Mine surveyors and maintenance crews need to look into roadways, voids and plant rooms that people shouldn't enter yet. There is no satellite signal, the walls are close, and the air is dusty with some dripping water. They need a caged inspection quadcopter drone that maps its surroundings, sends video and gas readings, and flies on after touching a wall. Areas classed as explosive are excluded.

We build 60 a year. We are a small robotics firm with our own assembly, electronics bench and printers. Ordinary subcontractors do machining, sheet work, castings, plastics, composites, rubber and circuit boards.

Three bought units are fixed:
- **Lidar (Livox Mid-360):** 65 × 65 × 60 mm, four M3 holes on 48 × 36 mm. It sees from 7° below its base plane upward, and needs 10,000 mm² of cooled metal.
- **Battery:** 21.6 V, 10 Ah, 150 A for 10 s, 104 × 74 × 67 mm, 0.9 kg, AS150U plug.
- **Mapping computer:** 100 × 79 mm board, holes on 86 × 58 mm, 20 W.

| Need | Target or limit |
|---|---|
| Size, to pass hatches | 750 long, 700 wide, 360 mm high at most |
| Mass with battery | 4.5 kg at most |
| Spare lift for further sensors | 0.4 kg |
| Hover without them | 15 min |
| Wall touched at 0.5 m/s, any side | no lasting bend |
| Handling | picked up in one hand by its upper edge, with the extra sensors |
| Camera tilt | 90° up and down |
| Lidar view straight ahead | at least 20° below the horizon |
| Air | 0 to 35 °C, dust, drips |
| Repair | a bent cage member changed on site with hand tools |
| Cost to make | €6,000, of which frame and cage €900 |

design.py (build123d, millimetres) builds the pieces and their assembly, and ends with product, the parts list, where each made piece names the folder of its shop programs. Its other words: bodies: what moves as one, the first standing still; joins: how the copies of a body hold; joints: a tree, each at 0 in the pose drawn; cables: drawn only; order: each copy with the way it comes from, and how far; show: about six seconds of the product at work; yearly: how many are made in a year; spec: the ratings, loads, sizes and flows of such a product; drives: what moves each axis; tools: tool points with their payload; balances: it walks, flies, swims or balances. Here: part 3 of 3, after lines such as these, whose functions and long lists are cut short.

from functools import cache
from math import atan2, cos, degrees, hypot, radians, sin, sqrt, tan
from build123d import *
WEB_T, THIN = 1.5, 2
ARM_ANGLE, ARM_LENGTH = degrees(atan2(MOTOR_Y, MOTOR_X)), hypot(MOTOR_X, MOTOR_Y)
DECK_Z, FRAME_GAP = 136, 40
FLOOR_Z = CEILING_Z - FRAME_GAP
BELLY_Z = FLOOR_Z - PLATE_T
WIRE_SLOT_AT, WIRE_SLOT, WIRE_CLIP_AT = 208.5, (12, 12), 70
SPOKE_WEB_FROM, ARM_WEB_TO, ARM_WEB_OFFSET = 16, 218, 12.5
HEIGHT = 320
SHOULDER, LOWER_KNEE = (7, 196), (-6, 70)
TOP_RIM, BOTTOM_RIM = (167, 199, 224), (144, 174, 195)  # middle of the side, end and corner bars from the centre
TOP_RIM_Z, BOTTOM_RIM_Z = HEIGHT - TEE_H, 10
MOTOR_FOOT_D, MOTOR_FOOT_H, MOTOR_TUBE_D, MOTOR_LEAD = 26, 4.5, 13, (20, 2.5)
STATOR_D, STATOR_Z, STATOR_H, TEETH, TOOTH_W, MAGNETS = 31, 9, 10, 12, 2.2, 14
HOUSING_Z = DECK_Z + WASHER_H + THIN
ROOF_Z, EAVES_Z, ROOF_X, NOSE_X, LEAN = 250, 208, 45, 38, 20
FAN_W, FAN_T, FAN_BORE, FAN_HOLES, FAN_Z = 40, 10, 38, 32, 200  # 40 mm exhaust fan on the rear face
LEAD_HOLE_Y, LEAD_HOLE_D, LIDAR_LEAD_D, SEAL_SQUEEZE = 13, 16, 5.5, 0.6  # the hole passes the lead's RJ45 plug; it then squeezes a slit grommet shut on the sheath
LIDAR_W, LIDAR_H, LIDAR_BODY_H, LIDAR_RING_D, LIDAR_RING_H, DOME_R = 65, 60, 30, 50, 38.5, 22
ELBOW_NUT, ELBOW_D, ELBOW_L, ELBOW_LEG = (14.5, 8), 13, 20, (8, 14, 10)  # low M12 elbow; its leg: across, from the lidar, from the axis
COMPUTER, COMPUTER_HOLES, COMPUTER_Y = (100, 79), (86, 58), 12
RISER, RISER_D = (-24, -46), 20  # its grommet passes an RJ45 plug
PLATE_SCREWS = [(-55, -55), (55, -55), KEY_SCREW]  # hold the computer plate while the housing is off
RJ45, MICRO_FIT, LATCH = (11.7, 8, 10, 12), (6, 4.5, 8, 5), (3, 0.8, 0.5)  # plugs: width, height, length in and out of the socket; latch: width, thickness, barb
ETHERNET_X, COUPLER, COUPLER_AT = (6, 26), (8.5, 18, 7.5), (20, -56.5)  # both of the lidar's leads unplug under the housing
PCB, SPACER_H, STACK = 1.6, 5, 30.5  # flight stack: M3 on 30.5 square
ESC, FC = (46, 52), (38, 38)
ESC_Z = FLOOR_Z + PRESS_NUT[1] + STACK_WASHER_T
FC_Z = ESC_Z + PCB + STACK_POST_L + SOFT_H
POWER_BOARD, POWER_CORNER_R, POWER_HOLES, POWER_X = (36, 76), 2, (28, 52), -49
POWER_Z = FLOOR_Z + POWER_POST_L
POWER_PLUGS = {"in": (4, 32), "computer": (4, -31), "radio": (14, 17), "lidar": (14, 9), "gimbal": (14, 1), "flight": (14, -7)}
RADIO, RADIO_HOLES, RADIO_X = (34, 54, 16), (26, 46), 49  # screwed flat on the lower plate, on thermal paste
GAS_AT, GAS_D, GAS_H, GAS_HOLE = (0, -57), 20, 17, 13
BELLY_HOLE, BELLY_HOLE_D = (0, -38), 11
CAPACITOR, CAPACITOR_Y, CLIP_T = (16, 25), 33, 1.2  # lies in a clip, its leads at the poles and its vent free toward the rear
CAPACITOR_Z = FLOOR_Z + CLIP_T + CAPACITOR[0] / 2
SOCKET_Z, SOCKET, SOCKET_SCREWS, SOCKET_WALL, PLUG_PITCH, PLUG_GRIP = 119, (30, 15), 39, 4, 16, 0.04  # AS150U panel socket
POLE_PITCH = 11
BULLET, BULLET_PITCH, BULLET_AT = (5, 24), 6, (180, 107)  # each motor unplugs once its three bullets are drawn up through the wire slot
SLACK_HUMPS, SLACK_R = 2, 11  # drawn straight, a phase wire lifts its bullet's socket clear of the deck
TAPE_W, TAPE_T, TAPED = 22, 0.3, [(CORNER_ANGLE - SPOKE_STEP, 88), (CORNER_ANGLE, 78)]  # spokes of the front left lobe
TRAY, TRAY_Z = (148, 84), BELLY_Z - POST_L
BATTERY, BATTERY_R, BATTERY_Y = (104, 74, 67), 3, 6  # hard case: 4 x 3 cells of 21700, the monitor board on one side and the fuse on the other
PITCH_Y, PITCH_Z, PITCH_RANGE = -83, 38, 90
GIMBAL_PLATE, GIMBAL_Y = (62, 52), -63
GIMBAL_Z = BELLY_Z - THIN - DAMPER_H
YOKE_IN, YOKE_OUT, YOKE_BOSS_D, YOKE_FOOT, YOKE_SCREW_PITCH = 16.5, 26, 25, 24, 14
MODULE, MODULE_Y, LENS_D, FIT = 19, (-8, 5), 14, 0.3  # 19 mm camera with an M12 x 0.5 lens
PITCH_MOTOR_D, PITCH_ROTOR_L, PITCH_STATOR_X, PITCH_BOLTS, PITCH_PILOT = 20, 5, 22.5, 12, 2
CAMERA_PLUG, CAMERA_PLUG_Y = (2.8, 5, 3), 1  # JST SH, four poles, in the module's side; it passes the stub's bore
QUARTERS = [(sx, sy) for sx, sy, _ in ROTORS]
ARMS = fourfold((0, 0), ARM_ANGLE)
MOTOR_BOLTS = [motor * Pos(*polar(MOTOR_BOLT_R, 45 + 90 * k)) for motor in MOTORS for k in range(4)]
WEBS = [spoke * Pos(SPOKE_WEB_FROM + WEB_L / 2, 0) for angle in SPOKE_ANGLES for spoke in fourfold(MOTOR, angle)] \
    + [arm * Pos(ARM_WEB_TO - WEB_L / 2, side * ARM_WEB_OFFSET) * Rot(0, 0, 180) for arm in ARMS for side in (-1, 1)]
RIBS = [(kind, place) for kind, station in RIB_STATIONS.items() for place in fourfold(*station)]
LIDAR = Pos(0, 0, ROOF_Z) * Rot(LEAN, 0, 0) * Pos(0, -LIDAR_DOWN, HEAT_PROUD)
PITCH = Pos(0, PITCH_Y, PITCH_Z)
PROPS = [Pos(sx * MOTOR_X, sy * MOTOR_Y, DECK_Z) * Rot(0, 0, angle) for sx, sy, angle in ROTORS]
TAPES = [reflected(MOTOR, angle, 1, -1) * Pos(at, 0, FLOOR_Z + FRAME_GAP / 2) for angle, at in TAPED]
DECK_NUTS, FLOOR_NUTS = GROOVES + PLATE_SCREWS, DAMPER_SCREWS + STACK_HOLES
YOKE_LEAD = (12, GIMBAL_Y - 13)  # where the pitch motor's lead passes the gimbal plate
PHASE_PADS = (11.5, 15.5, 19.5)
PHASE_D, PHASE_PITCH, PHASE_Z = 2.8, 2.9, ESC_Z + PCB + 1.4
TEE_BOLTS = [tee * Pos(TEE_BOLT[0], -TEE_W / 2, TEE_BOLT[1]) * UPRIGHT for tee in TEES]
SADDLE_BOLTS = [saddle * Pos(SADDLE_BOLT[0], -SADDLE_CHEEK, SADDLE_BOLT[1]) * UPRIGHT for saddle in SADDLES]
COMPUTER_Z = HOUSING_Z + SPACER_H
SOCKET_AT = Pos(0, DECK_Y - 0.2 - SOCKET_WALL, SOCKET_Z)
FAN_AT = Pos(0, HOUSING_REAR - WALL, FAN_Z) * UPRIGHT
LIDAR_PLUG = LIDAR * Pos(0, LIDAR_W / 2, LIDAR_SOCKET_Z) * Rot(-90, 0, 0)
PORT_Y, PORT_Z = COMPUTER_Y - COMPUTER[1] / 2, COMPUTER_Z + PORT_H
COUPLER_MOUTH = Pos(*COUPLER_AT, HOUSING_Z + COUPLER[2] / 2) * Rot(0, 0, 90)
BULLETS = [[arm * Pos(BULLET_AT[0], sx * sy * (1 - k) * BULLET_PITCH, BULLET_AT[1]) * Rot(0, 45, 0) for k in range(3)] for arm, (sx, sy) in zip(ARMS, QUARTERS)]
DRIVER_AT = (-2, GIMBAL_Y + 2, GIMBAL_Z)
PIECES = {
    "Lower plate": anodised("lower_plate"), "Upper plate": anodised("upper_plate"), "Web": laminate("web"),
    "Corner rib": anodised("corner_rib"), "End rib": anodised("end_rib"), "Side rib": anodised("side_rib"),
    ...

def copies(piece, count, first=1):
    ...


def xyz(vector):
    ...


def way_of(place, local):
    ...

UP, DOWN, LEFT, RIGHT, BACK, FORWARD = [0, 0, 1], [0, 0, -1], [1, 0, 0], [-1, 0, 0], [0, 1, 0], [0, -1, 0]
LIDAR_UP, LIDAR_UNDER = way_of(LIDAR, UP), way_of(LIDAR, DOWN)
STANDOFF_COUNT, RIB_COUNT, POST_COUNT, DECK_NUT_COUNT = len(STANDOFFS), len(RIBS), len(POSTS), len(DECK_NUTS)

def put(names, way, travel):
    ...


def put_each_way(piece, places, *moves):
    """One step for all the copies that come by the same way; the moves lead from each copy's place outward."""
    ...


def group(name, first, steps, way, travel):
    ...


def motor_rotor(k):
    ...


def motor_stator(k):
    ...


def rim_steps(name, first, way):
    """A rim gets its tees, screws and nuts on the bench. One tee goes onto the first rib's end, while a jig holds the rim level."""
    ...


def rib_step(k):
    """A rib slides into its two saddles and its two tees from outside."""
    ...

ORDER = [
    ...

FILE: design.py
    put(copies("Power post screw", 4), DOWN, 15), put([*copies("Wire clip", 4), "Capacitor clip-1"], UP, 20),
    put(["Radio-1", "Gas sensor-1", "Capacitor-1"], UP, 40), put(copies("Radio screw", 4), DOWN, 15), put(copies("Phase plug", 12), UP, 45),
    put(copies("Standoff", STANDOFF_COUNT), UP, 45), put(copies("Lower frame screw", STANDOFF_COUNT), DOWN, 15),
    *group("rear wall", ["Rear wall-1"], [put("Battery socket-1", FORWARD, 20), put(copies("Socket screw", 2), BACK, 15)], UP, 50),
    put(["Front wall-1", *copies("Side wall", 2)], UP, 50),
    *group("deck", ["Upper plate-1"], [put(copies("Press nut", DECK_NUT_COUNT), DOWN, 10), put(copies("Rib saddle", RIB_COUNT), UP, 20),
                                       put(copies("Saddle screw", 2 * RIB_COUNT), DOWN, 15), put([*copies("Wire grommet", 4), "Port cover-1"], UP, 15)], UP, 40),
    put(copies("Upper frame screw", STANDOFF_COUNT), UP, 45),
    *[put(motor_stator(k) + motor_rotor(k), UP, 30) for k in range(1, 5)], put(copies("Motor screw", len(MOTOR_BOLTS)), DOWN, 55),
    *put_each_way("Antenna", TAPES, (0, 20, 0)), {"put": copies("Antenna tape", 2), "in_place": "wound"},
    *group("camera", ["Camera shell-1"], [
        put(["Pitch rotor-1", "Pitch stator-1"], LEFT, 15), put(copies("Rotor screw", 2), RIGHT, 35), put("Camera foam-1", RIGHT, 30), put("Camera module-1", RIGHT, 30),
        put("Camera lens-1", FORWARD, 25), put("Camera lid-1", RIGHT, 15), put(copies("Lid screw", 2), RIGHT, 15),
        put("Motor arm-1", LEFT, 20), put(copies("Stator screw", 3), LEFT, 10), put("Idler arm-1", RIGHT, 15), put("Camera plug-1", RIGHT, 25),
        put("Gimbal plate-1", UP, 15), put(copies("Yoke screw", 4), UP, 15), put("Gimbal driver-1", UP, 15),
        put(copies("Gimbal damper", 4), UP, 15), put("Damper plate-1", UP, 15)], DOWN, 90),
    put(copies("Damper plate screw", 2), DOWN, 75),
    put(copies("Battery pad", 2), DOWN, 80), put(copies("Side bracket", 2), DOWN, 80),
    put("Battery tray-1", DOWN, 20), put(copies("Tray screw", POST_COUNT), DOWN, 15),
    *group("computer", ["Computer plate-1"], [put(copies("Housing washer", DECK_NUT_COUNT), DOWN, 15), put(["Riser grommet-1", "Lidar power socket-1"], UP, 15),
                                              put(copies("Board screw", 4), DOWN, 20), put(copies("Board spacer", 4), UP, 20),
                                              put(["Computer-1", "Computer cooler-1", "Computer fan-1"], UP, 20), put(copies("Board nut", 4), UP, 40)], UP, 30),
    put(copies("Plate screw", len(PLATE_SCREWS)), UP, 45),
    {"put": copies("Ethernet plug", 2), "path": [[0, -12, 0], [0, 0, 45]]}, {"put": ["Lidar power plug-1"], "path": [[10, 0, 0], [0, 0, 50]]},
    *group("housing", ["Housing-1"], [put(["Lidar gasket-1", "Heat plate-1"], LIDAR_UP, 30), put(["Lidar body-1", "Lidar dome-1", "Lidar scanner-1"], LIDAR_UP, 30),
                                      put(copies("Lidar sleeve", 4), LIDAR_UNDER, 25), put(copies("Lidar screw", 4), LIDAR_UNDER, 25),
                                      put("Roof grommet-1", DOWN, 115), put(["Lidar plug-1", "Lidar elbow-1"], way_of(LIDAR, BACK), 30),
                                      {"put": ["Exhaust fan-1"], "path": [[0, -5, 0], [0, 0, -100]]}, put(copies("Fan screw", 4), BACK, 20),
                                      {"put": copies("Fan nut", 4), "path": [[0, -8, 0], [0, 0, -100]]}], UP, 60),
    put(copies("Housing screw", 4), UP, 115),
    put(copies("Propeller CCW", 2) + copies("Propeller CW", 2), UP, 25), put(copies("Propeller washer", 4), UP, 15), put(copies("Propeller nut", 4), UP, 15),
    rib_step(0), *rim_steps("Bottom rim", RIB_COUNT, DOWN), *rim_steps("Top rim", 0, UP), *[rib_step(k) for k in range(1, RIB_COUNT)],
    put(copies("Saddle nut", RIB_COUNT), UP, 12), put(copies("Saddle nut", RIB_COUNT, RIB_COUNT + 1), DOWN, 12), *put_each_way("Saddle bolt", SADDLE_BOLTS, (0, 0, 22), (40, 0, 0)),
    *put_each_way("Tee bolt", TEE_BOLTS, (0, 0, 15)), *put_each_way("Tee nut", TEE_BOLTS, (0, 0, -9)),
    *put_each_way("Corner buffer", [place for _, place in RIBS[:4]], (30, 0, 0)),
    put("Battery-1", BACK, 390), {"put": ["Battery strap-1"], "in_place": "wound"}, put("Battery plug-1", BACK, 30),
]


def cable(d, colour, *points):
    """Points are (x, y, z, heading), on the frame unless a body's name comes first."""
    rows = [point if isinstance(point[0], str) else ("frame", *point) for point in points]
    return {"d": d, "finish": f"{colour} rubber", "through": [[body, xyz((x, y, z)), xyz(Vector(*way).normalized())] for body, x, y, z, way in rows]}


def within(place, x, y, z, way):
    return *(place * Pos(x, y, z)).position, way_of(place, way)


def power_plug(name, way, shift=0, high=9):
    """Straight out of a socket of the power board, or into it."""
    x, y = POWER_PLUGS[name]
    return [(POWER_X + x + shift, y, POWER_Z + PCB + up, way) for up in (0, high)[::way[2]]]


def riser(dx, dy, way):
    """Through the hatch and the computer plate's grommet."""
    return [(RISER[0] + dx, RISER[1] + dy, z, way) for z in (DECK_Z - 1, HOUSING_Z + 1.5)[::way[2]]]


def dropper(dx, dy, way):
    """Through the lower plate's grommet."""
    return [(BELLY_HOLE[0] + dx, BELLY_HOLE[1] + dy, z, way) for z in (BELLY_Z - 1.5, FLOOR_Z + 3)[::way[2]]]


def service_loop(aside):
    """From the end of the lidar lead's sheath, with slack so that the housing lifts far enough to reach the plugs."""
    return [(x + aside, y, z - drop * aside, way) for x, y, z, drop, way in
            [(0, LEAD_HOLE_Y, SHEATH_Z, 0, DOWN), (4, 26, 224, 0, (0.4, 1, -0.2)), (24, 42, 220, 1.5, LEFT), (40, 24, 214, 0, (0, -1, -0.2)), (34, -28, 192, 0, (-0.1, -1, -0.7))]]


def phase_wires(arm, sx, sy, k, bullet):
    """From the speed controller, over humps of slack, to a bullet; and from there to the motor."""
    across, wide = sx * sy * (1 - k) * PHASE_PITCH, sx * sy * (1 - k) * BULLET_PITCH
    ends, bends = (WIRE_CLIP_AT - 4, WIRE_CLIP_AT + 6), SLACK_HUMPS * [(1, UP), (2, LEFT), (1, DOWN), (0, LEFT)]
    slack = [within(arm, ends[1] + n * SLACK_R, across + (wide - across) * n / len(bends), PHASE_Z + rise * SLACK_R, way) for n, (rise, way) in enumerate(bends, 1)]
    return [cable(PHASE_D, "black", (sx * PHASE_PADS[k], sy * ESC[1] / 2, PHASE_Z, (0.5 * sx, sy, 0)),
                  *[within(arm, along, across, PHASE_Z, LEFT) for along in ends], *slack, within(bullet, 0, 0, 0, UP)),
            cable(PHASE_D, "black", within(bullet, 0, 0, BULLET[1], UP), within(arm, WIRE_SLOT_AT - 0.5, across, DECK_Z - 0.7, (1, 0, 1)),
                  within(arm, ARM_LENGTH - MOTOR_LEAD[0], across, DECK_Z + MOTOR_LEAD[1], LEFT))]


def pitch_wire(colour, aside):
    """Three phases and the encoder's lead lie side by side."""
    x, y = YOKE_LEAD[0], YOKE_LEAD[1] + aside
    return cable(0.8, colour, (DRIVER_X + 7 + aside, DRIVER_Y - 17, DRIVER_PORT_Z + 1.7, UP), (8.5 + 0.7 * aside, 0.7 * aside - 72, 87.5, (1, -1, 0)),
                 (x, y, GIMBAL_Z + 3, DOWN), (x, y, GIMBAL_Z - 4, DOWN), (17, PITCH_Y + 1 + aside, PITCH_Z + 21, (0.6, -0.4, -1)),
                 (PITCH_STATOR_X - 1.4, PITCH_Y + aside, PITCH_Z + sqrt(PITCH_MOTOR_D ** 2 / 4 - aside ** 2), DOWN))


def antenna_lead(k):
    across, z, side = 10 - 20 * k, TAPES[k].position.Z, WEB_T / 2 + 0.75
    return cable(1.2, "black", (RADIO_X + 4 - 12 * k, -RADIO[1] / 2, z - 7, FORWARD), within(ARMS[1], 106, across, z, LEFT), within(ARMS[1], 200, across, z, LEFT),
                 within(ARMS[1], 226, across / 2, z, LEFT), within(TAPES[k], SPOKE_WEB_FROM - TAPED[k][1], side + 0.5, 0, LEFT), within(TAPES[k], 3 - TAPE_W / 2, side, 0, LEFT))


POLES = [(-1, "red"), (1, "black")]
POLE_Y, POLE_TOP, FC_TOP, RADIO_TOP, FC_EDGE = ESC[1] / 2, ESC_Z + PCB + 5, FC_Z + PCB + 4, FLOOR_Z + RADIO[2], FC[0] / 2 - 2.5
WALL_Y, SHEATH_Z, RJ45_Y = SOCKET_AT.position.Y, ROOF_Z - 12, PORT_Y - RJ45[3]
DRIVER_X, DRIVER_Y, DRIVER_PORT_Z = DRIVER_AT[0], DRIVER_AT[1] + 9.5, GIMBAL_Z + PCB + 1.8

# Supply rails
#   21.6 V (25.2 V full), 34 A in hover and 122 A for seconds at full thrust, which lifts 2.7 times the weight:
#     battery (150 A for 10 s, fused; nothing in it cuts off in flight), anti-spark AS150U plug (150 A, the hard isolator), 10 AWG pair, speed controller and its capacitor
#     each motor, 43 A peak in its phases and 30 A from the battery, the speed being limited to 11,000 rpm (26 N of thrust): one 60 A channel,
#       three 16 AWG wires inside the arm, each with a 60 A bullet; speed from back-EMF, braking electrical
#     power board, 2.1 A: an 18 AWG pair from the speed controller's poles to a JST VH socket and a 7 A fuse; each converter has a smaller fuse of its own
#   12 V, 3 A, power board U1, JST XH: computer and its fan 1.7 A, and from its header the exhaust fan 0.07 A
#   12 V, 1 A, power board U2, JST PH: the radio alone, 0.65 A with the camera, which takes 5 V from it through its video lead
#   12 V, 2 A, power board U3, JST PH: lidar and scanner 0.55 A, and 1.5 A for 8 s as they start; behind a further fuse, gimbal driver and pitch motor 0.35 A
#   5 V, 1 A, power board U4, JST GH: flight controller 0.4 A, and from it the gas sensor. No plug fits a socket of another voltage
# Signals: lidar and radio to computer (Ethernet); computer, radio, gas sensor and gimbal driver to flight controller (serial); pitch encoder to gimbal driver;
#   the battery's cell voltages and temperature to the flight controller, through the AS150U's signal pins
# Stop: the radio's kill switch, or loss of the throttle signal, shuts off all four channels
# Each lead from the power board, and each signal lead, is one sheath over its cores; the small keyed plugs on the boards are one with their sockets
CABLES = [
    *[cable(d, colour, (x, BATTERY_Y + BATTERY[1] / 2, SOCKET_Z - 38, BACK), (x, WALL_Y + 20, SOCKET_Z - 38, BACK), (x, WALL_Y + 39, SOCKET_Z - 19, UP),
            (x, WALL_Y + 20, SOCKET_Z, FORWARD)) for d, x, colour in [*[(5, side * PLUG_PITCH / 2, colour) for side, colour in POLES], (2, 0, "grey")]],
    *[cable(5, colour, (side * PLUG_PITCH / 2, WALL_Y - 16, SOCKET_Z, FORWARD), (side * POLE_PITCH / 2, POLE_Y + 13, SOCKET_Z, FORWARD),
            (side * POLE_PITCH / 2, POLE_Y - 3, POLE_TOP, DOWN)) for side, colour in POLES],
    cable(2, "grey", (0, WALL_Y - 16, SOCKET_Z, FORWARD), (0, 25, 123, FORWARD), (0, FC_EDGE, FC_TOP - 0.8, DOWN)),
    *[cable(1, colour, (side * 3.75, CAPACITOR_Y, CAPACITOR_Z, FORWARD), (side * 4.5, POLE_Y, POLE_TOP - 1.5, FORWARD)) for side, colour in POLES],
    *[cable(2, colour, (side * POLE_PITCH / 2 - 2.5, POLE_Y, POLE_TOP - 0.5, (-0.6, 0.8, 1)), (-14, 30 + 1.2 * side, 108 + side, (-1, 0, 0.3)),
            (-25, 31 + 1.2 * side, 117, (-0.7, 0, 1)), (side - 37, 32 + 1.2 * side, 125 - side, RIGHT), *power_plug("in", DOWN, 2 * side, 13)) for side, colour in POLES],
    *[wire for arm, (sx, sy), three in zip(ARMS, QUARTERS, BULLETS) for k, bullet in enumerate(three) for wire in phase_wires(arm, sx, sy, k, bullet)],
    cable(1.2, "grey", (0, 0.5 - POLE_Y, POLE_TOP - 3.5, FORWARD), (0, -6 - POLE_Y, POLE_TOP + 3, UP), (0, 0.5 - POLE_Y, FC_TOP - 2, BACK), (0, -FC[1] / 2, FC_TOP - 2, BACK)),
    cable(1.6, "red", *power_plug("flight", UP), (-26, -7, 123, LEFT), (-FC_EDGE, -7, FC_TOP, DOWN)),
    cable(2, "red", *power_plug("radio", UP), (-22, 13, 126, LEFT), (26, 10, 126, LEFT), (RADIO_X - 10, 10, RADIO_TOP, DOWN)),
    cable(1.6, "grey", (RADIO_X - 14, 0, RADIO_TOP, UP), (26, 0, 123, RIGHT), (FC_EDGE, 0, FC_TOP, DOWN)),
    cable(1.6, "grey", (*GAS_AT, FLOOR_Z + GAS_H, UP), (4, -45, 122, (0.3, 1, 0)), (7, -27, 123, BACK), (7, -FC_EDGE, FC_TOP, DOWN)),
    cable(2.4, "red", *power_plug("computer", UP), (-37, -38, 124, (1, -0.8, 0.6)), *riser(-5, 1, UP), (-30, PORT_Y - 8, PORT_Z + 1, BACK), (-30, PORT_Y, PORT_Z + 1, BACK)),
    cable(1.6, "grey", (-7, -FC_EDGE, FC_TOP, UP), (-12, -28, 123, (-0.6, -1, 0)), *riser(1, 5, UP), (-14, PORT_Y, PORT_Z - 3, BACK)),
    cable(2.5, "blue", (RADIO_X - 10, -20, RADIO_TOP, UP), (26, -30, 126, (-1, -0.6, 0)), (-8, -48, 123, RIGHT), *riser(4.5, -1, UP), (-8, -50, PORT_Z, (1, -0.2, 0)),
          (ETHERNET_X[0], RJ45_Y, PORT_Z, BACK)),
    cable(LIDAR_LEAD_D, "black", within(LIDAR_PLUG, 0, ELBOW_LEG[2], ELBOW_LEG[1], BACK), (0, LEAD_HOLE_Y, ROOF_Z, DOWN), (0, LEAD_HOLE_Y, SHEATH_Z, DOWN)),
    cable(2.6, "black", *service_loop(-1.3), (ETHERNET_X[1], RJ45_Y - 10, PORT_Z + 12, DOWN), (ETHERNET_X[1], RJ45_Y, PORT_Z, BACK)),
    cable(2, "black", *service_loop(1.3), (36, -54, 156, DOWN), within(COUPLER_MOUTH, 0, -MICRO_FIT[3], 0, BACK)),
    cable(2, "black", *power_plug("lidar", UP), (-41, 0, 122, (-0.5, -1, 0)), (-52, -26, 122, FORWARD), (-38, -50, 122, (1, -0.4, 0.3)), *riser(-1, -5, UP),
          (-16, -55, 149, (1, -0.3, 0)), within(COUPLER_MOUTH, 0, COUPLER[1], 0, FORWARD)),
    cable(1.6, "red", *power_plug("gimbal", UP), (-29, -9, 120, (0.4, -1, 0)), (-14, -34, 113, (1, -0.8, -0.3)), *dropper(-2, 0, DOWN), (DRIVER_X - 3, DRIVER_Y, DRIVER_PORT_Z, FORWARD)),
    cable(1.4, "grey", (3, -FC_EDGE, FC_TOP, UP), (3, -28, 124, FORWARD), (1, -40, 112, DOWN), *dropper(0.5, -2, DOWN), (DRIVER_X + 2, DRIVER_Y, DRIVER_PORT_Z, FORWARD)),
    *[pitch_wire(colour, 1.6 * (k - 1.5)) for k, colour in enumerate(("black", "black", "black", "grey"))],
    cable(1.6, "black", ("camera", -MODULE / 2 - CAMERA_PLUG[2], PITCH_Y + CAMERA_PLUG_Y, PITCH_Z, RIGHT), (-YOKE_OUT, PITCH_Y, PITCH_Z, RIGHT), (-33, PITCH_Y + 8, PITCH_Z + 8, (0, 1, 1)),
          (-35, GIMBAL_Y, GIMBAL_Z - 2, UP), (-26, GIMBAL_Y, GIMBAL_Z + 8, LEFT), (-13, -49, GIMBAL_Z + 7, (1, 1.3, -0.2)), (-5, -38, GIMBAL_Z + 5.5, (1, 0.3, 0)), *dropper(1.5, 1.8, UP),
          (16, -36, 113, LEFT), (RADIO_X - 14, -12, 117, (0, 1, -0.2)), (RADIO_X - 14, -6, RADIO_TOP, DOWN)),
    *[cable(1.2, colour, (32, COMPUTER_Y + 25 + side, COMPUTER_Z + PCB + 8, UP), (36 + side, 20 + side, 178, (0, -0.3, 1)), (34 + side, 40, FAN_Z + 2 + side, BACK),
            (FAN_W / 2, FAN_AT.position.Y - FAN_T / 2, FAN_Z + side, RIGHT)) for side, colour in POLES],
    *[antenna_lead(k) for k in range(len(TAPES))],
]

ROTOR_NAMES = ["front right rotor", "front left rotor", "rear left rotor", "rear right rotor"]
PROP_NAMES = ["Propeller CCW-1", "Propeller CW-1", "Propeller CCW-2", "Propeller CW-2"]

SPIN = [1, -1, 1, -1]


def flying(turns, scans, pitch, seconds):
    return {"move": {**{name: way * 360 * turns for name, way in zip(ROTOR_NAMES, SPIN)}, "lidar scan": 360 * scans, "camera pitch": pitch}, "seconds": seconds, "steady": True}


product = {
    "name": "Caged inspection quadcopter",
    "yearly": 60,
    "pieces": PIECES,
    "bodies": {
        "frame": ["Lower plate-1"],
        **{name: [*motor_rotor(k), prop, f"Propeller washer-{k}", f"Propeller nut-{k}"] for k, (name, prop) in enumerate(zip(ROTOR_NAMES, PROP_NAMES), 1)},
        "camera": ["Camera shell-1", "Camera lid-1", "Camera plug-1", "Camera foam-1", "Camera module-1", "Camera lens-1", "Pitch rotor-1", *copies("Rotor screw", 2), *copies("Lid screw", 2)],
        "scanner": ["Lidar scanner-1"],
    },
    "joins": [
        *[[name, plate, "glue"] for name in copies("Web", len(WEBS)) for plate in ("Lower plate-1", "Upper plate-1")],
        *[[name, "Upper plate-1", "press"] for name in copies("Press nut", DECK_NUT_COUNT)],
        *[[name, "Lower plate-1", "press"] for name in copies("Press nut", len(FLOOR_NUTS), DECK_NUT_COUNT + 1)],
        *[[name, plate, "snap"] for name in copies("Gimbal damper", 4) for plate in ("Gimbal plate-1", "Damper plate-1")],
        ["Gas sensor-1", "Lower plate-1", "glue"], ["Gimbal driver-1", "Gimbal plate-1", "glue"],  # on foam tape, which peels off for service
        ["Capacitor clip-1", "Lower plate-1", "glue"], ["Capacitor-1", "Capacitor clip-1", "snap"],
        *[[name, "Lower plate-1", "glue"] for name in [*copies("Battery pad", 2), "Gap pad-1"]],
        *[[name, "Computer plate-1", "glue"] for name in [*copies("Housing washer", DECK_NUT_COUNT), "Lidar power socket-1"]],
        *[[name, "Computer-1", "snap"] for name in copies("Ethernet plug", 2)], ["Lidar power plug-1", "Lidar power socket-1", "snap"],
        ["Battery plug-1", "Battery socket-1", "press"], ["Camera plug-1", "Camera module-1", "press"],  # held by their sprung contacts and pulled by hand
        ["Camera foam-1", "Camera shell-1", "glue"], ["Lidar gasket-1", "Housing-1", "glue"],
        *[[f"Corner buffer-{k}", f"Corner rib-{k}", "glue"] for k in range(1, 5)],
        *[[name, "Lower plate-1", "glue"] for name in copies("Wire clip", 4)],
        ["Antenna-1", "Web-2", "glue"], ["Antenna-2", "Web-6", "glue"],
        *[[name, "Upper plate-1", "glue"] for name in copies("Antenna tape", 2)],
        *[["Battery strap-1", name, "tie"] for name in copies("Tray post", 2)],
    ],
    "joints": [
        *[{"name": name, "type": "hinge", "on": "frame", "moves": name, "at": xyz((place * Pos(0, 0, STATOR_Z)).position), "axis": UP} for name, place in zip(ROTOR_NAMES, PROPS)],
        {"name": "camera pitch", "type": "hinge", "on": "frame", "moves": "camera", "at": xyz(PITCH.position), "axis": LEFT, "range": [-PITCH_RANGE, PITCH_RANGE]},
        {"name": "lidar scan", "type": "hinge", "on": "frame", "moves": "scanner", "at": xyz((LIDAR * Pos(0, 0, LIDAR_BODY_H)).position), "axis": LIDAR_UP},
    ],
    "drives": [
        *[{"joint": name, "by": [f"Motor stator-{k}", f"Motor bell-{k}"], "rated": 0.25, "peak": 0.45, "speed": 66000, "brake": False} for k, name in enumerate(ROTOR_NAMES, 1)],
        {"joint": "camera pitch", "by": ["Pitch stator-1", "Pitch rotor-1"], "rated": 0.006, "peak": 0.012, "speed": 120, "brake": False},
        {"joint": "lidar scan", "by": ["Lidar body-1", "Lidar scanner-1"], "rated": 0.003, "peak": 0.006, "speed": 3600, "brake": False},  # inside the sealed unit
    ],
    "balances": True,
    "tools": [{"on": "Battery tray-1", "at": [0, 0, TRAY_Z], "payload_kg": 0.4}],
    "cables": CABLES,
    "order": ORDER,
    "show": [flying(1, 1, 0, 1), flying(4, 3, 85, 1.6), flying(9, 6, -80, 2.4), flying(11, 7, 0, 1)],
    "spec": {"size": [620, 680, HEIGHT], "grams": 3500, "volts": 21.6, "watts": 730, "run_hours": 0.25,
             "loads": [{"on": "Motor base-1", "newtons": 26, "way": UP},  # full thrust
                       {"on": "Battery tray-1", "newtons": 40, "way": DOWN},  # battery and payload at 3 g
                       {"on": "Battery socket-1", "newtons": 50, "way": FORWARD},  # plugging in
                       {"on": "Top rim-1", "newtons": 45, "way": UP, "at": [TOP_RIM[0], 0, TOP_RIM_Z]},  # picked up in one hand, with its payload
                       {"on": "End rib-1", "newtons": 200, "way": BACK, "at": xyz((RIBS[4][1] * Pos(SHOULDER[0], 0, SHOULDER[1])).position)}]},  # a wall at 0.5 m/s, shared by two ribs
}
